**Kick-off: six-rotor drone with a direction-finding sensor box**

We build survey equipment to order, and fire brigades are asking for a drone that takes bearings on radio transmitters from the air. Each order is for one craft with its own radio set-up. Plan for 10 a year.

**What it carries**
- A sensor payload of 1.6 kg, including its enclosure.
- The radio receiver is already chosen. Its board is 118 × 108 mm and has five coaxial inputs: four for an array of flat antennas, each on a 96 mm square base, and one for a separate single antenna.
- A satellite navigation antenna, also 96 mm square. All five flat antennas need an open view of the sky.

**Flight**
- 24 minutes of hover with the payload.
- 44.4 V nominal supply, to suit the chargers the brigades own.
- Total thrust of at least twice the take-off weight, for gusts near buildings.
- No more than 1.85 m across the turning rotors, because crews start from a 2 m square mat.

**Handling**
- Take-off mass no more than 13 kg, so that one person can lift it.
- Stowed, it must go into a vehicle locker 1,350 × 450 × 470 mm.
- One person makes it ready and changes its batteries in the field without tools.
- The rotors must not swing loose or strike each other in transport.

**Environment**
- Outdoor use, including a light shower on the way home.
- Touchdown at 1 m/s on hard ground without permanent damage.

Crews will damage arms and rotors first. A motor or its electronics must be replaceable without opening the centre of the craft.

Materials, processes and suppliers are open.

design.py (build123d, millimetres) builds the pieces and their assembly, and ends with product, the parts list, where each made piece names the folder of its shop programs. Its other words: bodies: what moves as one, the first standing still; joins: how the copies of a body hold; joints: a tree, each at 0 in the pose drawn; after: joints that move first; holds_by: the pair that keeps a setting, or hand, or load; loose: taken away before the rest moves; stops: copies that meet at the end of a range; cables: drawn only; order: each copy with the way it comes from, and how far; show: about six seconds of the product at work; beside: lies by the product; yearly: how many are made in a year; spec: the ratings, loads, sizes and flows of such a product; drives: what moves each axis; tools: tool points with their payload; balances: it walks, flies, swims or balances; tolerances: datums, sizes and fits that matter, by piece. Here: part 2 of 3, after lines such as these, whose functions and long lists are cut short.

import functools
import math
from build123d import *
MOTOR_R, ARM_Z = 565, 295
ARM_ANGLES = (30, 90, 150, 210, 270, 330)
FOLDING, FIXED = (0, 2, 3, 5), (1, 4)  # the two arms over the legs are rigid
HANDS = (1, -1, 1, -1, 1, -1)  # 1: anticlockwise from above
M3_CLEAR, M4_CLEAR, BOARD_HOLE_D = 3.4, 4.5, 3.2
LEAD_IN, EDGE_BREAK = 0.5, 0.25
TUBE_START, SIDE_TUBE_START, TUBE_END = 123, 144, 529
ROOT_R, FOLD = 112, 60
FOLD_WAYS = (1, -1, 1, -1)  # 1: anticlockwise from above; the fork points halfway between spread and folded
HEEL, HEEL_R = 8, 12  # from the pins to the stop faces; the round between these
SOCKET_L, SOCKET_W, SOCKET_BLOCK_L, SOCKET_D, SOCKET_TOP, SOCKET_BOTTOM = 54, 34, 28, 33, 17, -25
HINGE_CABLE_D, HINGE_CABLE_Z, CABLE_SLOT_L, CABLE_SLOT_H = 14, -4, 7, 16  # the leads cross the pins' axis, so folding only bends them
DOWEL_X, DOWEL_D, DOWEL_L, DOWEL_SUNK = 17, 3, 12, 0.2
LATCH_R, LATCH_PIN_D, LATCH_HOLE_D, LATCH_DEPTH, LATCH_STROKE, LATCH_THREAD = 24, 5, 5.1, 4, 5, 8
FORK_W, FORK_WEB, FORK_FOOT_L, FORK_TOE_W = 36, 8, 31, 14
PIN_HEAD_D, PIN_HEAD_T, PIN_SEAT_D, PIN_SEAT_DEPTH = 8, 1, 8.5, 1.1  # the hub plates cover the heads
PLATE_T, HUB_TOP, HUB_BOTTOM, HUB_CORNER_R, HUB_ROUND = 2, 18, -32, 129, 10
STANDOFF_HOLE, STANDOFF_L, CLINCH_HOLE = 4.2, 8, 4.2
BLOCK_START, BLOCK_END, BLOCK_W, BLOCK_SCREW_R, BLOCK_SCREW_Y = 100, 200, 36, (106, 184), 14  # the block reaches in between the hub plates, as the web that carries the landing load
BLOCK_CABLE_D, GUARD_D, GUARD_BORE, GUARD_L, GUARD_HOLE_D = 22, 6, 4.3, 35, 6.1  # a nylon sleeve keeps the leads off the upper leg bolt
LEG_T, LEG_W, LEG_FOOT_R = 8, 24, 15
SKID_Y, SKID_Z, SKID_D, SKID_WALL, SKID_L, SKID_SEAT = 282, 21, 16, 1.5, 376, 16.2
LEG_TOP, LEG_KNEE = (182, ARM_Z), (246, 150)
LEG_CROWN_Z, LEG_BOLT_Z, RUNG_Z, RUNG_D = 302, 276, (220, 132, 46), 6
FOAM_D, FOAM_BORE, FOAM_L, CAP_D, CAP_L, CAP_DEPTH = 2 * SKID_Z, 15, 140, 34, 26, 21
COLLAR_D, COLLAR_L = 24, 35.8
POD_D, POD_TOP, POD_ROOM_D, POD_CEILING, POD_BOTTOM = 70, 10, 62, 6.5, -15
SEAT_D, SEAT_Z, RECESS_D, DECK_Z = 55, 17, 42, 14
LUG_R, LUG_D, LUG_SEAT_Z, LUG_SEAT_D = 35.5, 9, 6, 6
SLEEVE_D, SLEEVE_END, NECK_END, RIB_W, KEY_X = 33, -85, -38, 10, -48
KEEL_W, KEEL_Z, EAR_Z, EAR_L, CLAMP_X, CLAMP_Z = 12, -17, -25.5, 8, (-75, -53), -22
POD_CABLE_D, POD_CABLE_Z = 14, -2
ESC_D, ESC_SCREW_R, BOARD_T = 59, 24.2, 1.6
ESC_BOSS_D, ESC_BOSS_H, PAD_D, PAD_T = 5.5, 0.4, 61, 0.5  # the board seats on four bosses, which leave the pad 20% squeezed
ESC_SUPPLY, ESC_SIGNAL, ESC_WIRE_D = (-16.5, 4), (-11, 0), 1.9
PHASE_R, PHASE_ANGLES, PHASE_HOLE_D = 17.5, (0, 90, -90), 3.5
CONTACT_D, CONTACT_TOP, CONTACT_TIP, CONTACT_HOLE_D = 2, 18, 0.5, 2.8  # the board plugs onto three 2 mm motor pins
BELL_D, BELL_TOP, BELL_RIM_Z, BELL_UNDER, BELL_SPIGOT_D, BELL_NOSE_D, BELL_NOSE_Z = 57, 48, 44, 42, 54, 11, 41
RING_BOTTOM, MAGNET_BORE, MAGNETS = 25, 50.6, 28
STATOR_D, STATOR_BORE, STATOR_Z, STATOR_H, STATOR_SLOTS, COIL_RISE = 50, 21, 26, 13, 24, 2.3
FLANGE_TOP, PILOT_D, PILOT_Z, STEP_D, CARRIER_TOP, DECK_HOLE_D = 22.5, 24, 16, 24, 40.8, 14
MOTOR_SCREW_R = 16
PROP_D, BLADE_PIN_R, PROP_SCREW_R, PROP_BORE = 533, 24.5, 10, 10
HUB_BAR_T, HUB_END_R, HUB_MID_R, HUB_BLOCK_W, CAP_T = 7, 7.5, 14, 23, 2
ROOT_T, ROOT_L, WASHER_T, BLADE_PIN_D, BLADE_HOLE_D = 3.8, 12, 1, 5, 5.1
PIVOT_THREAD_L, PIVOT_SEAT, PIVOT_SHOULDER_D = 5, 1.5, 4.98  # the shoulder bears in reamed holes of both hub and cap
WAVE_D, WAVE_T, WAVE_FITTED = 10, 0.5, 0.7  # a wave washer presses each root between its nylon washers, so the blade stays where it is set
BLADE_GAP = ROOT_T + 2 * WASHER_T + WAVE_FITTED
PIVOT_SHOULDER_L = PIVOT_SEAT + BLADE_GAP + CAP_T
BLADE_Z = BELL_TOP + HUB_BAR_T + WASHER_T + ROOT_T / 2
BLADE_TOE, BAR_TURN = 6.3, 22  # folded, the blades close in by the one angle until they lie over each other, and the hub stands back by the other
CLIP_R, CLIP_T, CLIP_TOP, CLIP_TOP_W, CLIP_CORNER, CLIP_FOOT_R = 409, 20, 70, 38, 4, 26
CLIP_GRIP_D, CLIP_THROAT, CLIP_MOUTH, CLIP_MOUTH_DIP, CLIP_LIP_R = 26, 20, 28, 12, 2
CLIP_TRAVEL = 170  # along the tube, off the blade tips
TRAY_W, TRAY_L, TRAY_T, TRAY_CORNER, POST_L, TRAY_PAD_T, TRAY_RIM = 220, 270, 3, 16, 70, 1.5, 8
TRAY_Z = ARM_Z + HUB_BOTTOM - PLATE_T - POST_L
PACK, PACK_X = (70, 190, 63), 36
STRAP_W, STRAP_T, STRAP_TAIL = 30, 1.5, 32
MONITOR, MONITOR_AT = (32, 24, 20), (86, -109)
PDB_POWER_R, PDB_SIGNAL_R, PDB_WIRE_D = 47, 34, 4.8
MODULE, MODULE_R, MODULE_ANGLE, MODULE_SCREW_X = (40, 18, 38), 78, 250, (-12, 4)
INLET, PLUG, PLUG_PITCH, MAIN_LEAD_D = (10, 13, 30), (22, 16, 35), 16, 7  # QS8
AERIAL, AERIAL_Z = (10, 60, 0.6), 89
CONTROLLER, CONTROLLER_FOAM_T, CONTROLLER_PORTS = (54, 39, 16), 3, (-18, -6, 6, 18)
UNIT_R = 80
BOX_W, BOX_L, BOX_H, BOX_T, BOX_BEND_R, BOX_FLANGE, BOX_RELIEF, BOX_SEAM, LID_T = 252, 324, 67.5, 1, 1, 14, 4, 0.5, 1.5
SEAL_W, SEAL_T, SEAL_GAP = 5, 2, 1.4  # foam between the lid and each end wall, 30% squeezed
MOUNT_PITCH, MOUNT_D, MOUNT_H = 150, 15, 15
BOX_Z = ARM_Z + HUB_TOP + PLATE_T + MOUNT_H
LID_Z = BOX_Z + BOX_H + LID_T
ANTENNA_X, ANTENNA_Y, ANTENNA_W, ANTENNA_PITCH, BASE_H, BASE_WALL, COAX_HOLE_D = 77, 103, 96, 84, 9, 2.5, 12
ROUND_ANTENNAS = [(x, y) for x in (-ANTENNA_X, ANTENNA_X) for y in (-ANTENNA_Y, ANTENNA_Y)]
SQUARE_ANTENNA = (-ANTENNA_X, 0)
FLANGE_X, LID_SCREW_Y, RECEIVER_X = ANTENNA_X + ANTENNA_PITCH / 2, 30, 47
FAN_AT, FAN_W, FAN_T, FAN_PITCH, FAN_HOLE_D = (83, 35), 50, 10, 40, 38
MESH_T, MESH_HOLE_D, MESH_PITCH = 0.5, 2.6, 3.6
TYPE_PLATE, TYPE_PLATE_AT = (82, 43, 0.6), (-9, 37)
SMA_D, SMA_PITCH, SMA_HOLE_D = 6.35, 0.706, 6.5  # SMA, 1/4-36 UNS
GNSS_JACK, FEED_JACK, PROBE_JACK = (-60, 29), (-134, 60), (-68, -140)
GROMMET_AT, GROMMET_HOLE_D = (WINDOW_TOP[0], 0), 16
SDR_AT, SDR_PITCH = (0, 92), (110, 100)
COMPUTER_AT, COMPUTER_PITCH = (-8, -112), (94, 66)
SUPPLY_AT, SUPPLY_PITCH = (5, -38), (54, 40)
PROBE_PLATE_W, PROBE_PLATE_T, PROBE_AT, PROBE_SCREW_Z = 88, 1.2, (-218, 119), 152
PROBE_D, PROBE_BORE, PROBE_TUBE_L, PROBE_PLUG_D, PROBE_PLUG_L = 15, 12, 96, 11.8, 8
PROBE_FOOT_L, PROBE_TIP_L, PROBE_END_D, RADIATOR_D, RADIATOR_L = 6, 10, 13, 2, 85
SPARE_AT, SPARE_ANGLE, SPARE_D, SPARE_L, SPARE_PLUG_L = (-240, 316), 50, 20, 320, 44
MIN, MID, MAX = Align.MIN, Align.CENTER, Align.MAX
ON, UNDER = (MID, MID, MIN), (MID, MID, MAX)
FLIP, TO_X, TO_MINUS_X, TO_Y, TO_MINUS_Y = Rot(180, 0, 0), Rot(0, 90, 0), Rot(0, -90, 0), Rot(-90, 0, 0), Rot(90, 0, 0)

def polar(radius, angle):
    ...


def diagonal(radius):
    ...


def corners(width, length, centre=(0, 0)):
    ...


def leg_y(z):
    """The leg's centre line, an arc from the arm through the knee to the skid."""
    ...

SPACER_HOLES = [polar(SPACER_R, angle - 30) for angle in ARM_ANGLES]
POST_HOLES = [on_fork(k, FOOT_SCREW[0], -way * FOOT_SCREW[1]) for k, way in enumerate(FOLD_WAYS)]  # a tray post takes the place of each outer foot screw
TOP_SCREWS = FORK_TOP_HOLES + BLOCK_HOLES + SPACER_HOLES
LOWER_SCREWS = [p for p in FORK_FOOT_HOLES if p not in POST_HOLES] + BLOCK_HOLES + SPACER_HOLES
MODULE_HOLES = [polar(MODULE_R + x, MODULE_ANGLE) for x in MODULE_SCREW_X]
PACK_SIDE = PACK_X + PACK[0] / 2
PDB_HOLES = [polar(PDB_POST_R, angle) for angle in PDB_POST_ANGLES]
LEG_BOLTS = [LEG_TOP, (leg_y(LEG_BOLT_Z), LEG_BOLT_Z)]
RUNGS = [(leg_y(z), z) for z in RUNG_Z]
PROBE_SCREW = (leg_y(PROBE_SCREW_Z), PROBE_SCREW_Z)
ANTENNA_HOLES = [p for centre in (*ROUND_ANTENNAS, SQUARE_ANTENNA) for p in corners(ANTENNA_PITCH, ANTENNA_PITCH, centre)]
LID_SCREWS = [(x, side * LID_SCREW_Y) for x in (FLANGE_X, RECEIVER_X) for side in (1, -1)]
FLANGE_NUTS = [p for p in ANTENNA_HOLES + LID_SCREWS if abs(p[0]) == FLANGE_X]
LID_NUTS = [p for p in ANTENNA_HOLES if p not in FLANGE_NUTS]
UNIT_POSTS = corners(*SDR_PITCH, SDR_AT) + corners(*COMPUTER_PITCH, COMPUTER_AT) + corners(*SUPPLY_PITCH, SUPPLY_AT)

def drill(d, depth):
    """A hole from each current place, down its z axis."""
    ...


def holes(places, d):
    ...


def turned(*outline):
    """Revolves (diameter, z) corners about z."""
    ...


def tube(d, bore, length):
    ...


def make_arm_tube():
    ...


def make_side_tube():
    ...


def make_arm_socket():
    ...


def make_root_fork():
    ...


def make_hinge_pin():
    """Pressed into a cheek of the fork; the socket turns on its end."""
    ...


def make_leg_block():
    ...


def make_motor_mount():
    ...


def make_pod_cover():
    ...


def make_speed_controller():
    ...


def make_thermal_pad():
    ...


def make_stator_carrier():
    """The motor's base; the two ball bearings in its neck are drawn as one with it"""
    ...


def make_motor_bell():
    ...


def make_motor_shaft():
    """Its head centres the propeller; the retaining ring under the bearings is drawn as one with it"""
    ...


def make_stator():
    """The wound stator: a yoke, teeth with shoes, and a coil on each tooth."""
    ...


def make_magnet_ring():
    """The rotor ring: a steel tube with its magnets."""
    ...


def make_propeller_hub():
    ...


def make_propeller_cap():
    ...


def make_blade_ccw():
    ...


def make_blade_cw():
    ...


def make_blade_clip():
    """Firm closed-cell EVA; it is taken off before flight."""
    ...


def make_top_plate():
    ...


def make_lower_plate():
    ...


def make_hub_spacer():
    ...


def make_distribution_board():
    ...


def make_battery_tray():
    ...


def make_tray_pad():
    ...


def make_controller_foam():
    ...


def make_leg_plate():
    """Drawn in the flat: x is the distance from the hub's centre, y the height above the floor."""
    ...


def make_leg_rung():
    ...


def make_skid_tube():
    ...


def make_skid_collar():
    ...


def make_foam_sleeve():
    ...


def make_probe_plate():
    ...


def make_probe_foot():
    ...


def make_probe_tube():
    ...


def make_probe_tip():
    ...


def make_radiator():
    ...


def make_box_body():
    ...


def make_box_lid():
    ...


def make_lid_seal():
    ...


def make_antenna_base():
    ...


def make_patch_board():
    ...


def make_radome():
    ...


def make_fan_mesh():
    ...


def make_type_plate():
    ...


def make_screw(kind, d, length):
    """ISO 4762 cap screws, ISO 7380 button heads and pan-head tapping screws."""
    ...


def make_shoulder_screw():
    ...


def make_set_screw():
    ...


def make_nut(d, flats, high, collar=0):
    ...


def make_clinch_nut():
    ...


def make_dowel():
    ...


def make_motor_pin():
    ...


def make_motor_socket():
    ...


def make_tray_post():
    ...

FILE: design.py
def make_plunger_body():
    with BuildPart() as part:
        with BuildSketch():
            RegularPolygon(5, 6, major_radius=False)
        extrude(amount=4)
        turned((0, -6), (LATCH_THREAD, -6), (LATCH_THREAD, 11), (0, 11))
        with Locations((0, 0, 11)):
            drill(LATCH_PIN_D + 0.05, 17)
        with Locations((0, 0, LATCH_STROKE + 2.5)):
            drill(6.6, LATCH_STROKE + 1.5)
    return part.part


def make_plunger_pin():
    tip = HUB_BOTTOM - SOCKET_BOTTOM - LATCH_DEPTH + 0.5
    with BuildPart() as part:
        turned((0, tip), (LATCH_PIN_D - 1, tip), (LATCH_PIN_D, tip + 0.5), (LATCH_PIN_D, 1), (6.4, 1), (6.4, 2.5), (LATCH_PIN_D, 2.5), (LATCH_PIN_D, 11), (8, 11), (8, 15), (12, 18), (12, 21), (9, 23), (0, 23))
    return part.part


def make_rubber_mount():
    with BuildPart() as part:
        turned((0, -10), (4, -10), (4, 0), (MOUNT_D, 0), (MOUNT_D, 1.5), (MOUNT_D - 2, 4), (MOUNT_D - 2, MOUNT_H - 4), (MOUNT_D, MOUNT_H - 1.5), (MOUNT_D, MOUNT_H), (4, MOUNT_H), (4, MOUNT_H - 6), (0, MOUNT_H - 6))
    return part.part


def make_skid_cap():
    with BuildPart() as part:
        Cylinder(CAP_D / 2, CAP_L, align=ON)
        fillet(part.edges().sort_by(Axis.Z)[-1], 10)
        chamfer(part.edges().sort_by(Axis.Z)[0], 2)
        with Locations(FLIP):
            drill(SKID_D - 0.4, CAP_DEPTH)
    return part.part


def make_grommet():
    with BuildPart() as part:
        turned((11, -2), (20, -2), (20, 0), (GROMMET_HOLE_D, 0), (GROMMET_HOLE_D, BOX_T), (17.6, BOX_T), (15, BOX_T + 3), (11, BOX_T + 3))
    return part.part


def make_coax_grommet():
    """Its membrane closes on a 2 mm lead, and its collar sheds the water."""
    with BuildPart() as part:
        turned((8, -LID_T - 1.5), (COAX_HOLE_D - 1, -LID_T - 1.5), (COAX_HOLE_D + 1.6, -LID_T), (COAX_HOLE_D, -LID_T), (COAX_HOLE_D, 0), (COAX_HOLE_D + 4, 0), (COAX_HOLE_D + 4, 1.5),
               (4, 3), (2, 3), (2, 1.5), (8, 0.5))
    return part.part


def make_cable_bush(hole, length, wall, bead=False):
    """Guards cables in a hole; its flange stands on z = 0, and its bead snaps into the far chamfer."""
    d = hole - 0.1
    nose = [(hole - 2 * wall, -length - 1.2), (d - 0.6, -length - 1.2), (hole + 0.8, -length - LEAD_IN)] if bead else [(hole - 2 * wall, -length)]
    with BuildPart() as part:
        turned(*nose, (d, -length), (d, 0), (hole + 3 * wall, 0), (hole + 3 * wall, wall), (hole - 2 * wall, wall))
    return part.part


def housing(size, corner=2):
    with BuildPart() as part:
        Box(*size, align=ON)
        fillet(part.edges().filter_by(Axis.Z), corner)
    return part.part


def make_battery_pack():
    with BuildPart() as part:
        Box(*PACK, align=ON)
        fillet(part.edges().filter_by(Axis.Y), 4)
    return part.part


def make_battery_strap():
    """A loop round pack and tray, with its loose end; z counts from the tray's top."""
    top = TRAY_PAD_T + PACK[2]
    loop = [(-TRAY_L / 2, -TRAY_T), (TRAY_L / 2, -TRAY_T), (TRAY_L / 2, 0), (PACK[1] / 2, top), (-PACK[1] / 2, top), (-TRAY_L / 2, 0)]
    with BuildPart() as part:
        with BuildSketch(Plane.YZ):
            inner = Polygon(*loop, align=None)
            offset(amount=STRAP_T, kind=Kind.INTERSECTION)
            with Locations((-TRAY_L / 2, -TRAY_T)):
                Rectangle(STRAP_TAIL, STRAP_T, align=(MAX, MAX))
            add(inner, mode=Mode.SUBTRACT)
        extrude(amount=STRAP_W / 2, both=True)
    return part.part


def make_cross_strap():
    """A loop round both packs and their straps, through the tray's slots."""
    top, edge = TRAY_PAD_T + PACK[2], PACK_X + STRAP_W / 2
    side = [(edge, -TRAY_T - STRAP_T), (PACK_SIDE, -TRAY_T), (PACK_SIDE, top), (edge, top + STRAP_T)]
    with BuildPart() as part:
        with BuildSketch(Plane.XZ):
            inner = Polygon(*side, *[(-x, z) for x, z in side[::-1]], align=None)
            offset(amount=STRAP_T, kind=Kind.INTERSECTION)
            add(inner, mode=Mode.SUBTRACT)
        extrude(amount=STRAP_W / 2, both=True)
    return part.part


def make_flight_controller():
    with BuildPart() as part:
        add(housing(CONTROLLER, 4))
        with Locations(*[(x, side * CONTROLLER[1] / 2, CONTROLLER[2] / 2) for x in CONTROLLER_PORTS for side in (1, -1)]):
            Box(10, 8, 4.5, mode=Mode.SUBTRACT)  # keyed sockets
    return part.part


def make_power_module():
    with BuildPart() as part:
        add(housing(MODULE))
        with Locations((MODULE[0] / 2, 0, MODULE[2] / 2)):
            Box(*INLET, align=(MAX, MID, MID), mode=Mode.SUBTRACT)
        with Locations(*[Pos(x, 0, 0) * FLIP for x in MODULE_SCREW_X]):
            drill(3, 6)
    return part.part


def make_battery_plug():
    with BuildPart() as part:
        Box(*PLUG, align=(MIN, MID, MID))
        fillet(part.edges().filter_by(Axis.X), 5)
        Box(INLET[0], INLET[1] + 0.05, INLET[2], align=(MAX, MID, MID))
    return part.part


def make_safety_switch():
    with BuildPart() as part:
        add(housing((24, 18, 12)))
        with Locations(Pos(12, 0, 6) * TO_X):
            Cylinder(3.5, 4, align=ON)
    return part.part


def board_unit(pitch, can):
    """A bought board with four mounting holes and a shielding can."""
    with BuildPart() as part:
        with BuildSketch():
            RectangleRounded(pitch[0] + 8, pitch[1] + 8, 3)
            holes(corners(*pitch), BOARD_HOLE_D)
        extrude(amount=BOARD_T)
        Box(pitch[0] - 10, pitch[1], can, align=ON)
    return part.part


def make_array_receiver():
    with BuildPart() as part:
        add(board_unit(SDR_PITCH, 18))
        with Locations(*[Pos(x, -SDR_PITCH[1] / 2, 10) * TO_MINUS_Y for x in range(-40, 41, 20)]):
            Cylinder(SMA_D / 2, 10, align=ON)
        with Locations((0, 0, 18)), GridLocations(8, 0, 11, 1):
            Box(2, SDR_PITCH[1] - 10, 6, align=ON)
    return part.part


def make_computer():
    with BuildPart() as part:
        add(board_unit(COMPUTER_PITCH, 8))
        with Locations((10, 0, 8)), GridLocations(0, 6, 1, 8):
            Box(44, 1.5, 12, align=ON)
        with Locations((-32, 0, 8)), GridLocations(0, 19, 1, 3):
            Box(18, 15, 9, align=ON)
    return part.part


def make_satellite_receiver():
    with BuildPart() as part:
        Box(32, 2 * LID_SCREW_Y + 10, 12, align=UNDER)
        with Locations((0, LID_SCREW_Y, 0), (0, -LID_SCREW_Y, 0)):
            drill(3, 6)
    return part.part


def make_navigation_antenna():
    with BuildPart() as part:
        add(make_patch_board())
        with Locations((0, 0, BOARD_T)):
            Box(56, 56, 4, align=ON)
            Box(34, 34, 7.4, align=ON)
            Box(30, 30, BOARD_T + 7, align=UNDER)
    return part.part


def make_fan():
    with BuildPart() as part:
        with BuildSketch():
            RectangleRounded(FAN_W, FAN_W, 3)
            Circle(FAN_W / 2 - 1.5, mode=Mode.SUBTRACT)
            holes(corners(FAN_PITCH, FAN_PITCH), M3_CLEAR)
        extrude(amount=FAN_T)
        with Locations((0, 0, FAN_T)):
            Cylinder(11, FAN_T - 1, align=UNDER)
            Box(FAN_W - 1, 3, 1.5, align=UNDER)
            Box(3, FAN_W - 1, 1.5, align=UNDER)
        with Locations((0, 0, 4.5)), PolarLocations(16, 7):
            Box(13, 9, 0.8, rotation=(35, 0, 0))
    return part.part


def make_sma_jack(cup=0):
    """Flange on z = 0, thread through the panel toward -z; a probe's jack has a cup for the radiator."""
    with BuildPart() as part:
        with BuildSketch():
            RegularPolygon(4.75, 6, major_radius=False)
        extrude(amount=2)
        turned((0, -9), (SMA_D, -9), (SMA_D, 0), (5, 0), (5, 8), (0, 8))
        if cup:
            with Locations(Pos(0, 0, -9) * FLIP):
                drill(RADIATOR_D + 0.1, cup)
    return part.part


def make_stub_antenna():
    """Too short to reach a rotor."""
    with BuildPart() as part:
        Cylinder(6, 50, align=ON)
        fillet(part.edges().sort_by(Axis.Z)[-1], 4)
        Cylinder(SMA_D / 2, 7, align=UNDER)
    return part.part


def make_attenuator():
    with BuildPart() as part:
        turned((0, 0), (7, 0), (7, 9), (10, 9), (10, 30), (7, 30), (7, 46), (5, 46), (5, 55), (0, 55))
    return part.part


def make_spare_antenna():
    with BuildPart() as part:
        Cylinder(SPARE_D / 2, SPARE_L, align=ON)
        fillet(part.edges().sort_by(Axis.Z)[-1], 5)
    return part.part


def make_spare_antenna_plug():
    with BuildPart() as part:
        turned((0, 0), (SPARE_D - 2, 0), (SPARE_D - 2, 14 - SPARE_PLUG_L), (SPARE_D, 14 - SPARE_PLUG_L), (SPARE_D, -SPARE_PLUG_L), (SMA_D, -SPARE_PLUG_L), (SMA_D, 6 - SPARE_PLUG_L), (0, 6 - SPARE_PLUG_L))
    return part.part


# ---------------------------------------------------------------- places

ARMS = [Rot(0, 0, angle) * Pos(0, 0, ARM_Z) for angle in ARM_ANGLES]
PODS = [arm * Pos(MOTOR_R, 0, 0) for arm in ARMS]
ROOTS = [ARMS[i] * Pos(ROOT_R, 0, 0) for i in FOLDING]
FORKS = [root * Rot(0, 0, way * FOLD / 2) for root, way in zip(ROOTS, FOLD_WAYS)]
LEGS = [Rot(0, 0, ARM_ANGLES[i]) for i in FIXED]
PROPS = [pod * Rot(0, 0, -hand * BAR_TURN) for pod, hand in zip(PODS, HANDS)]
BLADE_PINS = [prop * Pos(0, side * BLADE_PIN_R, BLADE_Z) * Rot(0, 0, 180 + hand * BAR_TURN + side * BLADE_TOE) for prop, hand in zip(PROPS, HANDS) for side in (1, -1)]
LATCHES = [fork * Pos(LATCH_R, 0, HUB_BOTTOM) * FLIP for fork in FORKS]
HINGES = [fork * Pos(0, 0, z) * turn * Pos(0, 0, -PIN_SEAT_DEPTH) for fork in FORKS for z, turn in ((HUB_TOP, Rot()), (HUB_BOTTOM, FLIP))]
CONTACTS = [pod * Pos(*polar(PHASE_R, angle)) for pod in PODS for angle in PHASE_ANGLES]
SKIDS = [leg * Pos(SKID_Y, 0, SKID_Z) for leg in LEGS]
SIDES = ((1, TO_Y), (-1, TO_MINUS_Y))
LEG_FACE = BLOCK_W / 2 + LEG_T
ROOF_Z, FLOOR_Z = ARM_Z + HUB_TOP, ARM_Z + HUB_BOTTOM
PDB_Z = FLOOR_Z - PLATE_T + STANDOFF_L
ESC_Z = POD_CEILING - ESC_BOSS_H
CAP_Z = BELL_TOP + HUB_BAR_T + BLADE_GAP
UNIT_Z = BOX_Z + STANDOFF_L
PATCH_Z = LID_Z + BASE_H + BOARD_T
POWER_MODULE = Rot(0, 0, MODULE_ANGLE) * Pos(MODULE_R, 0, FLOOR_Z)
BATTERY_PLUG = POWER_MODULE * Pos(MODULE[0] / 2, 0, MODULE[2] / 2)
LEG_LEAN = math.degrees(math.atan2(RUNGS[2][0] - RUNGS[1][0], RUNG_Z[1] - RUNG_Z[2]))
AERIALS = [Pos(BLOCK_W / 2, side * leg_y(AERIAL_Z), AERIAL_Z) * Rot(90 + side * LEG_LEAN, 0, 0) * TO_MINUS_X for side in (1, -1)]  # inside the rear leg plates, clear of all metal
PATCHES = [Pos(x, y, PATCH_Z) * Rot(0, 0, 90) for x, y in ROUND_ANTENNAS]
RADIO, RECEIVER, SWITCH = (Rot(0, 0, angle) * Pos(r, y, FLOOR_Z) for angle, r, y in ((0, UNIT_R, 0), (180, UNIT_R, 0), (300, UNIT_R + 16, 16)))
CONTROLLER_Z = ROOF_Z - CONTROLLER_FOAM_T - CONTROLLER[2]
NEAR_WALL = Pos(0, -BOX_L / 2, BOX_Z) * TO_MINUS_Y
FAN = NEAR_WALL * Pos(*FAN_AT, -BOX_T) * FLIP
JACKS = [Pos(-BOX_W / 2, GNSS_JACK[0], BOX_Z + GNSS_JACK[1]) * TO_MINUS_X, Pos(*PROBE_JACK, BOX_Z) * FLIP]
FEED = Pos(BOX_W / 2, FEED_JACK[0], BOX_Z + FEED_JACK[1]) * TO_X
PROBE = Location(Plane((-LEG_FACE, *PROBE_AT), x_dir=(0, -1, 0), z_dir=(-1, 0, 0)))
ATTENUATOR = Pos(-126, -200, 193) * Rot(0, 27, 0)
SPARE = Pos(*SPARE_AT, SPARE_D / 2) * Rot(0, 0, SPARE_ANGLE) * TO_X


def leg_screw(leg, point, side, turn):
    """The seat of a screw in a leg plate; the probe's plate lies under two of them."""
    probe = leg is LEGS[1] and side < 0 and point in (RUNGS[1], PROBE_SCREW)
    return leg * Pos(point[0], side * (LEG_FACE + PROBE_PLATE_T * probe), point[1]) * turn


if __name__ == "__main__":
    arm_tube_, side_tube, socket, fork, hinge_pin, leg_block = make_arm_tube(), make_side_tube(), make_arm_socket(), make_root_fork(), make_hinge_pin(), make_leg_block()
    mount, cover, esc, pad, clip = make_motor_mount(), make_pod_cover(), make_speed_controller(), make_thermal_pad(), make_blade_clip()
    carrier, bell, shaft, stator, ring = make_stator_carrier(), make_motor_bell(), make_motor_shaft(), make_stator(), make_magnet_ring()
    prop_hub, prop_cap, shoulder_screw, blade_washer, wave_washer = make_propeller_hub(), make_propeller_cap(), make_shoulder_screw(), tube(10, 5.3, WASHER_T), tube(WAVE_D, 5.3, WAVE_T)
    leg_plate, rung, skid, collar, foam, skid_cap = make_leg_plate(), make_leg_rung(), make_skid_tube(), make_skid_collar(), make_foam_sleeve(), make_skid_cap()
    hub_spacer, tray_post, pack, strap, rubber_mount = make_hub_spacer(), make_tray_post(), make_battery_pack(), make_battery_strap(), make_rubber_mount()
    plunger_body, plunger_pin, dowel, set_screw, guard = make_plunger_body(), make_plunger_pin(), make_dowel(), make_set_screw(), tube(GUARD_D, GUARD_BORE, GUARD_L)
    motor_pin, motor_socket, aerial, lid_seal, coax_grommet = make_motor_pin(), make_motor_socket(), housing(AERIAL), make_lid_seal(), make_coax_grommet()
    base, patch, radome, jack = make_antenna_base(), make_patch_board(), make_radome(), make_sma_jack()
    nut3, nut4, sma_nut, clinch, standoff = make_nut(3, 5.5, 2.4, 1.6), make_nut(4, 7, 3.2, 1.8), make_nut(SMA_D, 8, 2), make_clinch_nut(), tube(STANDOFF_HOLE, 3, STANDOFF_L)
    fork_bush, pod_bush, lead_bush = make_cable_bush(HINGE_CABLE_D, FORK_WEB - LEAD_IN, 1, bead=True), make_cable_bush(POD_CABLE_D, 5, 1), make_cable_bush(PHASE_HOLE_D, FLANGE_TOP - DECK_Z, 0.5)
    button6, button8, button16 = (make_screw("button", 3, length) for length in (6, 8, 16))

    assembly = Compound(children=[
        Pos(0, 0, FLOOR_Z - PLATE_T) * make_lower_plate(),  # Lower plate
        Pos(0, 0, ROOF_Z) * make_top_plate(),  # Top plate
        *[Pos(x, y, FLOOR_Z) * hub_spacer for x, y in SPACER_HOLES],  # Hub spacer
        *[Pos(x, y, FLOOR_Z - PLATE_T) * FLIP * button8 for x, y in LOWER_SCREWS],  # Lower screw, thread lock
        *[Pos(x, y, ROOF_Z + PLATE_T) * button8 for x, y in TOP_SCREWS],  # Top screw, thread lock
        *[place * fork for place in FORKS],  # Root fork
        *[place * Pos(-HEEL - FORK_WEB, 0, HINGE_CABLE_Z) * TO_MINUS_X * fork_bush for place in FORKS],  # Hinge cable bush
        *[root * socket for root in ROOTS],  # Arm socket
        *[root * Pos(TUBE_START - ROOT_R, 0, HINGE_CABLE_Z) * TO_X * pod_bush for root in ROOTS],  # Socket cable bush
        *[place * hinge_pin for place in HINGES],  # Hinge pin
        *[place * plunger_body for place in LATCHES],  # Plunger body
        *[place * plunger_pin for place in LATCHES],  # Plunger pin
        *[ARMS[i] * Pos(TUBE_START, 0, 0) * arm_tube_ for i in FOLDING],  # Arm tube
        *[root * Pos(DOWEL_X, 0, SOCKET_BOTTOM + DOWEL_SUNK) * dowel for root in ROOTS],  # Tube dowel
        *[ARMS[i] * Pos(BLOCK_START, 0, 0) * leg_block for i in FIXED],  # Leg block
        *[ARMS[i] * Pos(SIDE_TUBE_START, 0, 0) * side_tube for i in FIXED],  # Side tube
        *[ARMS[i] * Pos(LEG_TOP[0], -GUARD_L / 2, 0) * TO_Y * guard for i in FIXED],  # Lead guard
        *[pod * mount for pod in PODS],  # Motor mount
        *[pod * Pos(KEY_X, 0, SEAT_Z) * make_screw("button", 3, 4) for pod in PODS],  # Key screw, thread lock
        *[pod * Pos(TUBE_END - MOTOR_R, 0, POD_CABLE_Z) * TO_MINUS_X * pod_bush for pod in PODS],  # Pod cable bush
        *[place * Pos(0, 0, DECK_Z) * FLIP * lead_bush for place in CONTACTS],  # Lead bush
        *[place * motor_pin for place in CONTACTS],  # Motor pin
        *[place * Pos(0, 0, ESC_Z) * motor_socket for place in CONTACTS],  # Motor socket
        *[pod * Pos(x, KEEL_W / 2, CLAMP_Z) * TO_Y * make_screw("cap", 3, 12) for pod in PODS for x in CLAMP_X],  # Clamp screw, thread lock
        *[pod * Pos(0, 0, ESC_Z) * pad for pod in PODS],  # Thermal pad
        *[pod * Pos(0, 0, ESC_Z) * FLIP * esc for pod in PODS],  # Speed controller
        *[pod * Pos(x, y, ESC_Z - BOARD_T) * FLIP * button8 for pod in PODS for x, y in diagonal(ESC_SCREW_R)],  # Controller screw, thread lock
        *[pod * cover for pod in PODS],  # Pod cover
        *[pod * Pos(x, y, LUG_SEAT_Z) * make_screw("tapping", 2.9, 13) for pod in PODS for x, y in diagonal(LUG_R)],  # Cover screw
        *[pod * carrier for pod in PODS],  # Stator carrier
        *[pod * Pos(x, y, DECK_Z) * FLIP * button8 for pod in PODS for x, y in diagonal(MOTOR_SCREW_R)],  # Motor screw, thread lock
        *[pod * Pos(0, 0, STATOR_Z) * stator for pod in PODS],  # Motor stator
        *[prop * bell for prop in PROPS],  # Motor bell
        *[pod * Pos(0, 0, RING_BOTTOM) * ring for pod in PODS],  # Magnet ring
        *[pod * shaft for pod in PODS],  # Motor shaft
        *[prop * Pos(0, 0, BELL_TOP) * prop_hub for prop in PROPS],  # Propeller hub
        *[prop * Pos(0, 0, CAP_Z) * prop_cap for prop in PROPS],  # Propeller cap
        *[prop * Pos(x, y, CAP_Z + CAP_T) * make_screw("cap", 3, 20) for prop in PROPS for x, y in diagonal(PROP_SCREW_R)],  # Propeller screw, thread lock
        *[pin * make_blade_ccw() for k, pin in enumerate(BLADE_PINS) if HANDS[k // 2] > 0],  # Blade CCW
        *[pin * make_blade_cw() for k, pin in enumerate(BLADE_PINS) if HANDS[k // 2] < 0],  # Blade CW
        *[pin * Pos(0, 0, z) * blade_washer for pin in BLADE_PINS for z in (-ROOT_T / 2 - WASHER_T, ROOT_T / 2)],  # Blade washer
        *[pin * Pos(0, 0, ROOT_T / 2 + WASHER_T) * wave_washer for pin in BLADE_PINS],  # Wave washer
        *[pin * Pos(0, 0, CAP_Z + CAP_T - BLADE_Z) * shoulder_screw for pin in BLADE_PINS],  # Pivot screw
        *[arm * Pos(CLIP_R - CLIP_T / 2, 0, 0) * Location(Plane.YZ) * clip for arm in ARMS],  # Blade clip
        *[leg * Pos(0, y, 0) * TO_MINUS_Y * leg_plate for leg, y in zip(LEGS, (LEG_FACE, -BLOCK_W / 2))],  # Front leg plate
        *[leg * Pos(0, y, 0) * TO_MINUS_Y * leg_plate for leg, y in zip(LEGS, (-BLOCK_W / 2, LEG_FACE))],  # Rear leg plate
        *[leg * Pos(r, -LEG_FACE, z) * TO_MINUS_Y * make_screw("cap", 4, 60) for leg in LEGS for r, z in LEG_BOLTS],  # Leg bolt
        *[leg * Pos(r, LEG_FACE, z) * TO_Y * nut4 for leg in LEGS for r, z in LEG_BOLTS],  # Leg nut
        *[leg * Pos(r, -BLOCK_W / 2, z) * TO_Y * rung for leg in LEGS for r, z in RUNGS],  # Leg rung
        *[leg_screw(leg, point, *side) * button16 for leg in LEGS for side in SIDES for point in RUNGS],  # Rung screw, thread lock
        *[place * Pos(0, -SKID_L / 2, 0) * TO_Y * skid for place in SKIDS],  # Skid tube
        *[place * Pos(0, -COLLAR_L / 2, 0) * TO_Y * collar for place in SKIDS],  # Skid collar
        *[place * Pos(SKID_D / 2 + 4, 0, 0) * TO_X * set_screw for place in SKIDS],  # Collar screw, thread lock
        *[place * Pos(0, side * (LEG_FACE + 1), 0) * turn * foam for place in SKIDS for side, turn in SIDES],  # Foam sleeve
        *[place * Pos(0, side * (SKID_L / 2 - CAP_DEPTH), 0) * turn * skid_cap for place in SKIDS for side, turn in SIDES],  # Skid cap
        PROBE * make_probe_plate(),  # Probe plate
        leg_screw(LEGS[1], PROBE_SCREW, *SIDES[1]) * button16,  # Probe screw
        LEGS[1] * Pos(PROBE_SCREW[0], -BLOCK_W / 2, PROBE_SCREW[1]) * TO_Y * nut3,  # Probe nut
        PROBE * FLIP * make_sma_jack(4),  # Probe jack
        PROBE * Pos(0, 0, 5) * make_radiator(),  # Radiator
        PROBE * Pos(0, 0, PROBE_PLATE_T) * make_probe_foot(),  # Probe foot
        PROBE * Pos(0, 0, PROBE_PLATE_T + PROBE_FOOT_L) * make_probe_tube(),  # Probe tube
        PROBE * Pos(0, 0, PROBE_PLATE_T + PROBE_FOOT_L + PROBE_TUBE_L) * make_probe_tip(),  # Probe tip
        ATTENUATOR * make_attenuator(),  # Attenuator
        *[Pos(x, y, TRAY_Z) * tray_post for x, y in POST_HOLES],  # Tray post
        Pos(0, 0, TRAY_Z - TRAY_T) * make_battery_tray(),  # Battery tray
        *[Pos(x, y, TRAY_Z - TRAY_T) * FLIP * button8 for x, y in POST_HOLES],  # Tray screw, thread lock
        Pos(0, 0, TRAY_Z) * make_tray_pad(),  # Tray pad
        *[Pos(x, 0, TRAY_Z + TRAY_PAD_T) * pack for x in (-PACK_X, PACK_X)],  # Battery pack
        *[Pos(x, 0, TRAY_Z) * Rot(0, 0, turn) * strap for x, turn in ((-PACK_X, 0), (PACK_X, 180))],  # Battery strap
        Pos(0, 0, TRAY_Z) * make_cross_strap(),  # Cross strap
        Pos(*MONITOR_AT, TRAY_Z + TRAY_PAD_T) * housing(MONITOR),  # Cell monitor
        *[Pos(x, y, FLOOR_Z - PLATE_T) * standoff for x, y in PDB_HOLES],  # Board post
        Pos(0, 0, PDB_Z) * make_distribution_board(),  # Distribution board
        *[Pos(x, y, PDB_Z + BOARD_T) * button6 for x, y in PDB_HOLES],  # Board screw, thread lock
        POWER_MODULE * make_power_module(),  # Power module
        *[Pos(x, y, FLOOR_Z - PLATE_T) * FLIP * button6 for x, y in MODULE_HOLES],  # Module screw, thread lock
        BATTERY_PLUG * make_battery_plug(),  # Battery plug
        RADIO * housing((28, 50, 11)),  # Telemetry radio
        RECEIVER * housing((24, 44, 10)),  # Control receiver
        *[place * aerial for place in AERIALS],  # Receiver aerial
        SWITCH * make_safety_switch(),  # Safety switch
        Pos(0, 0, ROOF_Z - CONTROLLER_FOAM_T) * make_controller_foam(),  # Controller foam
        Pos(0, 0, CONTROLLER_Z) * make_flight_controller(),  # Flight controller
        *[Pos(x, y, ROOF_Z + PLATE_T) * rubber_mount for x, y in corners(MOUNT_PITCH, MOUNT_PITCH)],  # Rubber mount
        *[Pos(x, y, ROOF_Z) * FLIP * nut4 for x, y in corners(MOUNT_PITCH, MOUNT_PITCH)],  # Mount nut
        *[Pos(x, y, BOX_Z + BOX_T) * make_screw("button", 4, 6) for x, y in corners(MOUNT_PITCH, MOUNT_PITCH)],  # Box screw, thread lock
        Pos(0, 0, BOX_Z) * make_box_body(),  # Box body
        *[Pos(x, y, BOX_Z + BOX_H - BOX_T) * FLIP * clinch for x, y in FLANGE_NUTS],  # Flange nut
        *[Pos(x, y, BOX_Z) * standoff for x, y in UNIT_POSTS],  # Unit post
        Pos(*GROMMET_AT, BOX_Z) * make_grommet(),  # Grommet
        Pos(*SDR_AT, UNIT_Z) * make_array_receiver(),  # Array receiver
        Pos(*COMPUTER_AT, UNIT_Z) * make_computer(),  # Computer
        Pos(*SUPPLY_AT, UNIT_Z) * board_unit(SUPPLY_PITCH, 14),  # Payload supply
        *[Pos(x, y, UNIT_Z + BOARD_T) * button6 for x, y in UNIT_POSTS],  # Unit screw, thread lock
        FAN * make_fan_mesh(),  # Fan mesh
        FAN * Pos(0, 0, MESH_T) * make_fan(),  # Fan
        *[NEAR_WALL * Pos(x, z, 0) * button16 for x, z in corners(FAN_PITCH, FAN_PITCH, FAN_AT)],  # Fan screw
        *[NEAR_WALL * Pos(x, z, -BOX_T - MESH_T - FAN_T) * FLIP * nut3 for x, z in corners(FAN_PITCH, FAN_PITCH, FAN_AT)],  # Fan nut
        NEAR_WALL * Pos(*TYPE_PLATE_AT, 0) * make_type_plate(),  # Type plate
        *[place * jack for place in JACKS],  # Coax jack
        FEED * make_stub_antenna(),  # Stub antenna
        *[place * Pos(0, 0, -BOX_T) * FLIP * sma_nut for place in (*JACKS, FEED)],  # Jack nut
        Pos(0, 0, LID_Z - LID_T) * make_box_lid(),  # Box lid
        *[Pos(x, y, LID_Z - LID_T) * FLIP * clinch for x, y in LID_NUTS],  # Lid nut
        *[Pos(0, side * (BOX_L / 2 - BOX_RELIEF + SEAL_W / 2), LID_Z - LID_T - SEAL_T) * lid_seal for side in (1, -1)],  # Lid seal
        *[Pos(x, y, LID_Z) * coax_grommet for x, y in ROUND_ANTENNAS],  # Coax grommet
        Pos(RECEIVER_X, 0, LID_Z - LID_T) * make_satellite_receiver(),  # Satellite receiver
        *[Pos(x, y, LID_Z) * button6 for x, y in LID_SCREWS],  # Lid screw, thread lock
        *[Pos(x, y, LID_Z) * Rot(0, 0, -90 * bool(y)) * base for x, y in (*ROUND_ANTENNAS, SQUARE_ANTENNA)],  # Antenna base
        *[place * FLIP * patch for place in PATCHES],  # Patch board
        *[place * radome for place in PATCHES],  # Radome
        Pos(*SQUARE_ANTENNA, LID_Z + BASE_H) * make_navigation_antenna(),  # Navigation antenna
        *[Pos(x, y, PATCH_Z) * button16 for x, y in ANTENNA_HOLES],  # Antenna screw, thread lock
        SPARE * make_spare_antenna(),  # Spare antenna
        SPARE * make_spare_antenna_plug(),  # Spare antenna plug
    ])

# ---------------------------------------------------------------- the product

X, Y, UP, DOWN = [1, 0, 0], [0, 1, 0], [0, 0, 1], [0, 0, -1]
SIX, FOUR, TWO = range(6), range(4), range(2)
MOTOR_PARTS = ("Stator carrier", "Motor stator", "Magnet ring", "Motor bell", "Motor shaft")


def at(frame, *point):
    return [round(v, 3) for v in (frame * Pos(*point)).position]


def way(frame, *vector):
    return [round(v, 5) for v in (frame * Pos(*vector)).position - frame.position]


def one(piece, i=0):
    return f"{piece}-{i + 1}"


def some(piece, count, i=0):
    """The i-th set of count copies."""
    return [one(piece, i * count + k) for k in range(count)]


def tube_of(i):
    return one("Arm tube", FOLDING.index(i)) if i in FOLDING else one("Side tube", FIXED.index(i))


def blade_of(i, k):
    return one("Blade CCW" if HANDS[i] > 0 else "Blade CW", i // 2 * 2 + k)


def carrier_of(i):
    return f"arm {i + 1}" if i in FOLDING else "hub"


def pod_copies(i):
    sets = {"Motor mount": 1, "Pod cable bush": 1, "Key screw, thread lock": 1, "Clamp screw, thread lock": 2, "Thermal pad": 1, "Speed controller": 1, "Motor socket": 3, "Controller screw, thread lock": 4,
            "Pod cover": 1, "Cover screw": 4, "Stator carrier": 1, "Lead bush": 3, "Motor pin": 3, "Motor screw, thread lock": 4, "Motor stator": 1}
    return [copy for piece, count in sets.items() for copy in some(piece, count, i)]


def rotor_copies(i):
    sets = {"Motor bell": 1, "Magnet ring": 1, "Motor shaft": 1, "Propeller hub": 1, "Propeller cap": 1, "Propeller screw, thread lock": 4, "Blade washer": 4, "Wave washer": 2, "Pivot screw": 2}
    return [copy for piece, count in sets.items() for copy in some(piece, count, i)]


def put(copies, direction=None, travel=30, **more):
    step = {"put": [copies] if isinstance(copies, str) else copies, **more}
    return {**step, "from": direction, "travel": travel} if direction else step


def arm_steps(i):
    """Motor, pod and tube of one arm, built on the bench."""
    out, side, n = way(ARMS[i], *X), way(ARMS[i], *Y), i + 1
    root = [put(one("Leg block", k := FIXED.index(i))), put(tube_of(i), out, 70), put(one("Lead guard", k), side, 40)] if i in FIXED else [
        put(one("Arm socket", k := FOLDING.index(i))), put(one("Socket cable bush", k), out, 55), put(tube_of(i), out, 60), put(one("Tube dowel", k), DOWN, 15)]
    return [
        {"group": f"mount {n}", "steps": [put(one("Motor mount", i)), put(one("Pod cable bush", i), way(ARMS[i], -1, 0, 0), 60), put(some("Lead bush", 3, i), DOWN, 40)]},
        {"group": f"controller {n}", "steps": [put(one("Speed controller", i)), put(some("Motor socket", 3, i), UP, 10)]},
        {"group": f"boom {n}", "steps": [*root, put(f"@mount {n}", out, 60), put(one("Key screw, thread lock", i), UP, 10), put(some("Clamp screw, thread lock", 2, i), side),
                                         put([one(piece, i) for piece in MOTOR_PARTS], UP, 25), put(some("Motor screw, thread lock", 4, i), DOWN, 50), put(some("Motor pin", 3, i), DOWN, 40),
                                         put(one("Thermal pad", i), DOWN, 40), put(f"@controller {n}", DOWN, 40), put(some("Controller screw, thread lock", 4, i), DOWN, 45),
                                         put(one("Pod cover", i), DOWN), put(some("Cover screw", 4, i), UP, 60), *(hinge_steps(k) if i in FOLDING else [])]}]


def propeller_steps(i):
    washers = some("Blade washer", 4, i)
    return [
        {"group": f"propeller {i + 1}", "steps": [put(one("Propeller hub", i)), put(washers[::2], UP, 15), put(blade_of(i, 1 if HANDS[i] > 0 else 0), UP), put(blade_of(i, 0 if HANDS[i] > 0 else 1), UP),
                                                  put(washers[1::2], UP, 15), put(some("Wave washer", 2, i), UP, 15), put(one("Propeller cap", i), UP, 15), put(some("Pivot screw", 2, i), UP, 20)]},
        put(f"@propeller {i + 1}", UP), put(some("Propeller screw, thread lock", 4, i), UP),
        put(one("Blade clip", i), path=[way(ARMS[i], -CLIP_TRAVEL, 0, 0), way(ARMS[i], 0, *polar(2 * CLIP_FOOT_R, CLIP_MOUTH_DIP))])]


def leg_steps(k):
    front, rear = [-1, 0, 0], X
    screws = [some("Rung screw, thread lock", 3, 2 * k + j) for j in ((0, 1), (1, 0))[k]]
    sleeves, caps = ([one(piece, 2 * k + j) for j in ((0, 1), (1, 0))[k]] for piece in ("Foam sleeve", "Skid cap"))
    probe = [put("@probe", front, 20), put("Probe screw-1", front), put("Probe nut-1", rear, 12)] * k
    return [
        {"group": f"leg {k + 1}", "steps": [put(one("Rear leg plate", k)), put(some("Leg rung", 3, k), front, 10), put(screws[1], rear), put(one("Receiver aerial", k), front, 10),
                                            put(one("Front leg plate", k), front, 10), *probe, put(screws[0], front),
                                            put(one("Skid collar", k), DOWN, 40), put(one("Skid tube", k), rear, SKID_L), put(one("Collar screw, thread lock", k), way(LEGS[k], *X), 15),
                                            put(sleeves[0], front, 170), put(sleeves[1], rear, 170), put(caps[0], front), put(caps[1], rear)]},
        put(f"@leg {k + 1}", way(LEGS[k], 0.6, 0, -0.8), 90), put(some("Leg bolt", 2, k), way(LEGS[k], 0, -1, 0), 70), put(some("Leg nut", 2, k), way(LEGS[k], *Y), 15)]


def hinge_steps(k):
    back, (upper, lower) = way(FORKS[k], -1, 0, 0), some("Hinge pin", 2, k)
    return [put(one("Root fork", k), back, 45), put(one("Hinge cable bush", k), back, 12), put(upper, UP, 15), put(lower, DOWN, 15), put([one("Plunger body", k), one("Plunger pin", k)], DOWN, 15)]


def cable(d, finish, *stretches):
    """Stretches are (body, frame, point, point, ...); each point takes its direction from its neighbours."""
    stops = [(body, Vector(at(frame, *point))) for body, frame, *points in stretches for point in points]
    steps = [b[1] - a[1] for a, b in zip(stops, stops[1:])]
    ways = [steps[0], *(a + b for a, b in zip(steps, steps[1:])), steps[-1]]
    return {"d": d, "finish": finish, "through": [[body, list(point), [round(v, 3) for v in w.normalized()]] for (body, point), w in zip(stops, ways)]}


def through_root(i, z, y, height):
    """A lead's way into the tube: through a hinge at z, on its axis; past a leg bolt at y and that height."""
    if i in FIXED:
        return [("hub", ARMS[i], *[(r, y, height) for r in (BLOCK_START - 10, SIDE_TUBE_START, LEG_TOP[0], BLOCK_END + 20)])]
    k = FOLDING.index(i)
    return [("hub", FORKS[k], *[(x, 0, z) for x in (-3 * HEEL - FORK_WEB / 2, -HEEL - FORK_WEB, -HEEL)]), (carrier_of(i), ROOTS[k], *[(x, 0, z) for x in (HEEL, 2 * HEEL, SOCKET_L)])]


def arm_cables(i):
    """Supply pair and signal lead from the distribution board to the speed controller, and the three motor leads."""
    arm, body, board, esc = ARMS[i], carrier_of(i), PDB_Z + BOARD_T - ARM_Z, ESC_Z - BOARD_T
    aside = -FOLD_WAYS[FOLDING.index(i)] if i in FOLDING else 0
    supply = [cable(3, colour, ("hub", arm, (PDB_POWER_R, 2.5 * s, board), (PDB_POWER_R, 2.5 * s, -9), (56, 3 * s + 7 * aside, 4 + 2 * s), (72, 3 * s + 16 * aside, 3 + 2 * s)),
                    *through_root(i, HINGE_CABLE_Z + 1.4 + 1.7 * s, 3.5 * s, 7),
                    (body, PODS[i], (-90, 3.3 * s, -4.5), (-30, 3.3 * s, -4.5), (ESC_SUPPLY[0] - 3, ESC_SUPPLY[1] * s, -2), (ESC_SUPPLY[0], ESC_SUPPLY[1] * s, esc)))
              for s, colour in ((1, "red silicone"), (-1, "black silicone"))]
    signal = cable(1.6, "white plastic", ("hub", arm, (PDB_SIGNAL_R, 0, board), (PDB_SIGNAL_R, 0, -13), (46, 11 * (aside or 1), -6), (72, 16 * (aside or 0.5), -7)), *through_root(i, HINGE_CABLE_Z - 3.2, 0, -6.5),
                   (body, PODS[i], (-90, 0, -6.5), (-22, 0, -6.5), (ESC_SIGNAL[0], 0, 1), (*ESC_SIGNAL, esc)))
    phases = [cable(2.4, "black silicone", (body, PODS[i], (*polar(PHASE_R, angle), CONTACT_TOP), (*polar(PHASE_R, angle), STATOR_Z - COIL_RISE))) for angle in PHASE_ANGLES]
    return [*supply, signal, *phases]


def hub_cable(d, finish, *points):
    return cable(d, finish, ("hub", Location(), *points))


def port(k, side):
    """The last points of a lead into one of the flight controller's sockets."""
    return [(CONTROLLER_PORTS[k], side * (CONTROLLER[1] / 2 + y), CONTROLLER_Z + CONTROLLER[2] / 2) for y in (5, -4)]


def through_floor(x, y):
    return [(GROMMET_AT[0] + x, GROMMET_AT[1] + y, z) for z in (ROOF_Z - 2, BOX_Z + 8)]


def channel_jack(x):
    return [(x, SDR_AT[1] - SDR_PITCH[1] / 2 - y, UNIT_Z + 10) for y in (20, 10)]


def aerial_lead(aerial, side):
    """Up the inside of the leg, under the lower plate and through one of its windows to the control receiver."""
    leg = [(BLOCK_W / 2 - 1, leg_y(z) - 7, z) for z in (RUNG_Z[1], 176, RUNG_Z[0])]
    way_in = [*leg, (12, 190, 248), (5, 165, 258.8), (-6, 122, 259), (-41, 86, 259), (-52, 52, 259), (-59, 36, 262), (-70, 30, 268), (-76, 22, 268)]
    return hub_cable(1.2, "black plastic", at(aerial, 0, AERIAL[1] / 2, AERIAL[2]), *[(x, side * y, z) for x, y, z in way_in])


def made(folder, material, finish, **more):
    return {"folder": folder, "material": material, "finish": finish, **more}


def unit(name, grams, finish="black plastic", material="plastic", **more):
    return {"bought": name, "grams": grams, "finish": finish, "material": material, **more}


def thread(male, d, pitch, start, end):
    return {"male": male, "d": d, "pitch": pitch, "from": list(start), "to": list(end)}


AL, SHEET, BLACK = "aluminium 6061-T6", "aluminium 5052-H32", "black anodised"
PLUNGER, SPARE_NAME = "spring index plunger M8x1 with nylon patch, 5 mm pin", "spare rod antenna with SMA plug"
MOTOR = "brushless outrunner motor 5013 with two ball bearings, 130 rpm/V, 44 V, 18 A, 1.25 N m, sensorless"
BLADE = "carbon-composite folding propeller blade 21 x 8.7 inch, {}, sold in balanced pairs"
SMA_MALE = [thread(True, SMA_D, SMA_PITCH, (0, 0, 0), (0, 0, -9))]
PACK_MIDDLE_Z = TRAY_Z + TRAY_PAD_T + PACK[2] / 2
PDB_TOP, PACK_END = PDB_Z + BOARD_T, PACK[1] / 2
BLADES = [(i, k, side) for i in SIX for k, side in enumerate((1, -1))]

product = {
    "name": "Hexacopter drone with antenna-array sensor box",
    "yearly": 10,
    "balances": True,
    "pieces": {
        "Lower plate": made("lower_plate", AL, BLACK), "Top plate": made("top_plate", AL, BLACK), "Hub spacer": made("hub_spacer", AL, "aluminium"),
        "Root fork": made("root_fork", AL, BLACK), "Arm socket": made("arm_socket", AL, BLACK), "Hinge pin": made("hinge_pin", "stainless steel 303", "stainless steel"),
        "Arm tube": made("arm_tube", AL, BLACK), "Side tube": made("side_tube", AL, BLACK), "Leg block": made("leg_block", AL, BLACK),
        "Motor mount": made("motor_mount", AL, BLACK), "Pod cover": made("pod_cover", "PA12", "black plastic"),
        "Speed controller": made("speed_controller", "FR4", "green"), "Thermal pad": made("thermal_pad", "silicone", "grey silicone"),
        "Propeller hub": made("propeller_hub", AL, BLACK), "Propeller cap": made("propeller_cap", AL, BLACK), "Blade clip": made("blade_clip", "foam", "black foam"),
        "Front leg plate": made("leg_plate", "phenolic laminate", "#d8302c paint"), "Rear leg plate": made("leg_plate", "phenolic laminate", "black paint"),
        "Leg rung": made("leg_rung", AL, BLACK), "Skid tube": made("skid_tube", AL, BLACK), "Skid collar": made("skid_collar", AL, BLACK), "Foam sleeve": made("foam_sleeve", "foam", "#74716e foam"),
        "Probe plate": made("probe_plate", "copper", "copper"), "Probe foot": made("probe_foot", "PVC", "white plastic"), "Probe tube": made("probe_tube", "PVC", "#e0484c plastic"),
        "Probe tip": made("probe_tip", "PVC", "white plastic"), "Radiator": made("radiator", "brass C360", "brass"),
        "Battery tray": made("battery_tray", AL, BLACK), "Tray pad": made("tray_pad", "foam", "#38383a foam"),
        "Distribution board": made("distribution_board", "FR4", "green"), "Controller foam": made("controller_foam", "foam", "black foam"),
        "Box body": made("box_body", SHEET, "#a89a86 anodised"), "Box lid": made("box_lid", SHEET, "#d6d0c6 anodised"),
        "Fan mesh": made("fan_mesh", "copper", "copper"), "Type plate": made("type_plate", SHEET, "white paint"),
        "Lid seal": made("lid_seal", "foam", "black foam"),
        "Antenna base": made("antenna_base", "PA12", "#d9cdbb plastic"), "Patch board": made("patch_board", "FR4", "white"), "Radome": made("radome", "PA12", "white plastic"),
        **{piece: {"bought": name} for name, pieces in {
            "ISO7380 M3x6": ("Board screw, thread lock", "Unit screw, thread lock", "Lid screw, thread lock", "Module screw, thread lock"),
            "ISO7380 M3x8": ("Lower screw, thread lock", "Top screw, thread lock", "Tray screw, thread lock", "Controller screw, thread lock", "Motor screw, thread lock"),
            "ISO7380 M3x16": ("Rung screw, thread lock", "Probe screw", "Antenna screw, thread lock"),
            "ISO7380 M3x4": ("Key screw, thread lock",), "ISO7380 M4x6": ("Box screw, thread lock",),
            "ISO4762 M3x12": ("Clamp screw, thread lock",), "ISO4762 M3x20": ("Propeller screw, thread lock",), "ISO4762 M4x60": ("Leg bolt",),
            "ISO4026 M4x4": ("Collar screw, thread lock",), "TAPPING 2.9x13": ("Cover screw",),
            "ISO10511 M3": ("Probe nut", "Fan nut"), "ISO10511 M4": ("Leg nut", "Mount nut"),
            "CLINCH M3": ("Flange nut", "Lid nut"), "STANDOFF M3x8": ("Board post", "Unit post"),
            "DIN137 M5": ("Wave washer",), "NYLON M5": ("Blade washer",), "ISO2338 3x12": ("Tube dowel",)}.items() for piece in pieces},
        "Fan screw": {"bought": "ISO7380 M3x16", "finish": "stainless steel"},
        "Motor pin": unit("gold-plated bullet connector 2 mm 25 A, pin with solder cup", 0.5, "brass", "brass"),
        "Motor socket": unit("gold-plated bullet connector 2 mm 25 A, board socket", 0.15, "brass", "brass"),
        "Stator carrier": unit(MOTOR, 48, BLACK, "aluminium", threads=[thread(False, 3, 0.5, (x, y, SEAT_Z), (x, y, FLANGE_TOP)) for x, y in diagonal(MOTOR_SCREW_R)]),
        "Motor stator": unit(MOTOR, 110, "copper", "steel"), "Magnet ring": unit(MOTOR, 58, "blackened steel", "steel"), "Motor shaft": unit(MOTOR, 23, "stainless steel", "stainless steel"),
        "Motor bell": unit(MOTOR, 31, BLACK, "aluminium", threads=[thread(False, 3, 0.5, (x, y, BELL_TOP), (x, y, BELL_UNDER)) for x, y in diagonal(PROP_SCREW_R)]),
        **{f"Blade {hand}": unit(BLADE.format(words), 20, "#55585f plastic", "carbon composite") for hand, words in (("CCW", "anticlockwise"), ("CW", "clockwise"))},
        "Pivot screw": unit("low-head precision shoulder screw 5 x 10, M4 with nylon patch", 3, "stainless steel", "stainless steel",
                            threads=[thread(True, 4, 0.7, (0, 0, -PIVOT_SHOULDER_L), (0, 0, -PIVOT_SHOULDER_L - PIVOT_THREAD_L))]),
        "Plunger body": unit(PLUNGER, 5, "stainless steel", "stainless steel", threads=[thread(True, LATCH_THREAD, 1, (0, 0, 0), (0, 0, -6))]),
        "Plunger pin": unit(PLUNGER, 4, "blackened steel", "stainless steel"),
        "Tray post": unit("hexagon standoff M3 x 70, male and female", 14, "stainless steel", "stainless steel",
                          threads=[thread(True, 3, 0.5, (0, 0, POST_L), (0, 0, POST_L + 8)), thread(False, 3, 0.5, (0, 0, 0), (0, 0, 9))]),
        "Rubber mount": unit("rubber vibration mount 15 x 15, M4 male and female", 7, "black rubber", "rubber EPDM",
                             threads=[thread(True, 4, 0.7, (0, 0, 0), (0, 0, -10)), thread(False, 4, 0.7, (0, 0, MOUNT_H), (0, 0, MOUNT_H - 6))]),
        "Skid cap": unit("rubber ferrule for 16 mm tube", 19, "black rubber", "rubber EPDM"), "Grommet": unit("rubber grommet 11 x 16", 1, "black rubber", "rubber EPDM"),
        "Coax grommet": unit("rubber sealing grommet for a 12 mm hole and a 2 mm lead", 0.7, "black rubber", "rubber EPDM"),
        "Hinge cable bush": unit("nylon snap bush 14 x 12", 0.5, material="PA6"), "Lead guard": unit("nylon spacer sleeve 6 x 4.3 x 35", 0.6, material="PA6"),
        **{piece: unit("nylon cable bush 14 x 12", 0.3, material="PA6") for piece in ("Pod cable bush", "Socket cable bush")},
        "Lead bush": unit("nylon insulating bush 3.5 x 2.5", 0.1, "white plastic", "PA6"),
        "Battery pack": unit("semi-solid lithium battery 6S 22.2 V 18 Ah 10C with protection and thermistor", 1700),
        "Battery strap": unit("hook-and-loop battery strap 30 x 700", 12, "black fabric", "fabric"),
        "Cross strap": unit("hook-and-loop strap 30 x 500", 9, "black fabric", "fabric"), "Cell monitor": unit("cell voltage monitor with buzzer for two 6S packs", 18),
        "Power module": unit("power module 60 V 150 A with current sensor, fuse and QS8 inlet", 55, threads=[thread(False, 3, 0.5, (x, 0, 0), (x, 0, 6)) for x in MODULE_SCREW_X]),
        "Battery plug": unit("QS8-S anti-spark plug 110 A, 180 A peak", 28),
        "Receiver aerial": unit("self-adhesive dipole antenna 2.4 GHz with coaxial lead", 1),
        "Flight controller": unit("flight controller 5 V 2 W with gyroscopes, accelerometers, compass and barometer", 42),
        "Telemetry radio": unit("telemetry radio 433 MHz 5 V 0.5 W", 20), "Control receiver": unit("radio control receiver 2.4 GHz 5 V 0.3 W", 12),
        "Safety switch": unit("safety switch with lamp and buzzer 5 V", 6),
        "Array receiver": unit("five-channel coherent radio receiver 5 V 11 W", 210, "aluminium", "aluminium"),
        "Computer": unit("Pico-ITX single-board computer with storage 5 V 8 W", 85, "green plastic"),
        "Payload supply": unit("filtered converter 36-60 V to 5 V 6 A", 45, "aluminium", "aluminium"),
        "Satellite receiver": unit("dual-band satellite receiver with compass 5 V 0.5 W", 35, "aluminium", "aluminium", threads=[thread(False, 3, 0.5, (0, y, 0), (0, y, -6)) for y in (LID_SCREW_Y, -LID_SCREW_Y)]),
        "Navigation antenna": unit("active stacked-patch satellite antenna on a 96 mm ground plane", 90, "white plastic"),
        "Fan": unit("fan 50 x 10, 5 V 0.8 W", 17),
        "Coax jack": unit("SMA bulkhead jack", 4, "brass", "brass", threads=SMA_MALE), "Probe jack": unit("SMA bulkhead jack with solder cup", 4, "brass", "brass", threads=SMA_MALE),
        "Jack nut": unit("SMA nut 1/4-36", 0.4, "brass", "brass", threads=[thread(False, SMA_D, SMA_PITCH, (0, 0, 0), (0, 0, 2))]),
        "Stub antenna": unit("stub antenna 433 MHz, 50 mm, SMA bulkhead", 8, "white plastic", threads=[thread(True, SMA_D, SMA_PITCH, (0, 0, 0), (0, 0, -7))]),
        "Attenuator": unit("in-line SMA attenuator", 9, "#5a4c30 plastic", "brass"),  # hangs in the probe's lead by two screwed SMA plugs, which are drawn as one with it
        "Spare antenna": unit(SPARE_NAME, 45, "#e0484c plastic"), "Spare antenna plug": unit(SPARE_NAME, 25, "white plastic"),
    },
    "bodies": {
        "hub": ["Lower plate-1"],
        **{carrier_of(i): [one("Arm socket", k), tube_of(i), one("Socket cable bush", k), one("Tube dowel", k), *pod_copies(i)] for k, i in enumerate(FOLDING)},
        **{f"latch {i + 1}": [one("Plunger pin", k)] for k, i in enumerate(FOLDING)},
        **{f"rotor {i + 1}": rotor_copies(i) for i in SIX},
        **{f"blade {i + 1}{'ab'[k]}": [blade_of(i, k)] for i, k, _ in BLADES},
        **{f"clip {i + 1}": [one("Blade clip", i)] for i in SIX},
    },
    "joins": [
        *[[tube_of(i), one("Arm socket", k), "glue"] for k, i in enumerate(FOLDING)], *[[tube_of(i), one("Leg block", k), "glue"] for k, i in enumerate(FIXED)],
        *[[one("Motor mount", i), tube_of(i), "clamp"] for i in SIX],
        *[[pin, one("Root fork", k), "press"] for k in FOUR for pin in some("Hinge pin", 2, k)],
        *[[one(piece, k), one("Arm socket", k), how] for k in FOUR for piece, how in (("Tube dowel", "press"), ("Socket cable bush", "glue"))],
        *[[one(a, k), one(b, k), "glue"] for k in TWO for a, b in (("Lead guard", "Leg block"), ("Receiver aerial", "Rear leg plate"))],
        *[[one("Hinge cable bush", k), one("Root fork", k), "snap"] for k in FOUR],
        *[[one("Pod cable bush", i), one("Motor mount", i), "glue"] for i in SIX],
        *[[copy, one("Motor mount", i), "glue"] for i in SIX for copy in some("Lead bush", 3, i)],
        *[[one("Motor pin", k), one("Lead bush", k), "glue"] for k in range(len(CONTACTS))],
        *[[copy, one("Speed controller", i), "solder"] for i in SIX for copy in some("Motor socket", 3, i)],
        *[[copy, one("Skid tube", k), "press"] for k in TWO for piece in ("Foam sleeve", "Skid cap") for copy in some(piece, 2, k)],
        ["Radiator-1", "Probe jack-1", "solder"], ["Probe tube-1", "Probe foot-1", "glue"], ["Probe tip-1", "Probe tube-1", "glue"],
        ["Tray pad-1", "Battery tray-1", "glue"], *[[one("Battery strap", k), other, "tie"] for k in TWO for other in ("Battery tray-1", one("Battery pack", k))],  # the straps close by hook and loop
        *[["Cross strap-1", other, "tie"] for other in ("Battery tray-1", *some("Battery pack", 2))], ["Cell monitor-1", "Tray pad-1", "glue"],
        *[[post, "Lower plate-1", "press"] for post in some("Board post", 3)],
        *[[one(piece), "Lower plate-1", "glue"] for piece in ("Telemetry radio", "Control receiver", "Safety switch")],  # by adhesive foam tape
        ["Battery plug-1", "Power module-1", "press"],  # a friction fit that the hand pulls apart
        ["Controller foam-1", "Top plate-1", "glue"], ["Flight controller-1", "Controller foam-1", "glue"],
        *[[copy, "Box body-1", "press"] for copy in some("Flange nut", len(FLANGE_NUTS)) + some("Unit post", len(UNIT_POSTS))],
        *[[copy, "Box lid-1", "press"] for copy in some("Lid nut", len(LID_NUTS))],
        *[[copy, "Box lid-1", how] for piece, count, how in (("Lid seal", 2, "glue"), ("Coax grommet", 4, "snap")) for copy in some(piece, count)],
        ["Grommet-1", "Box body-1", "snap"], ["Type plate-1", "Box body-1", "glue"], *[[one("Radome", k), one("Patch board", k), "glue"] for k in FOUR],
    ],
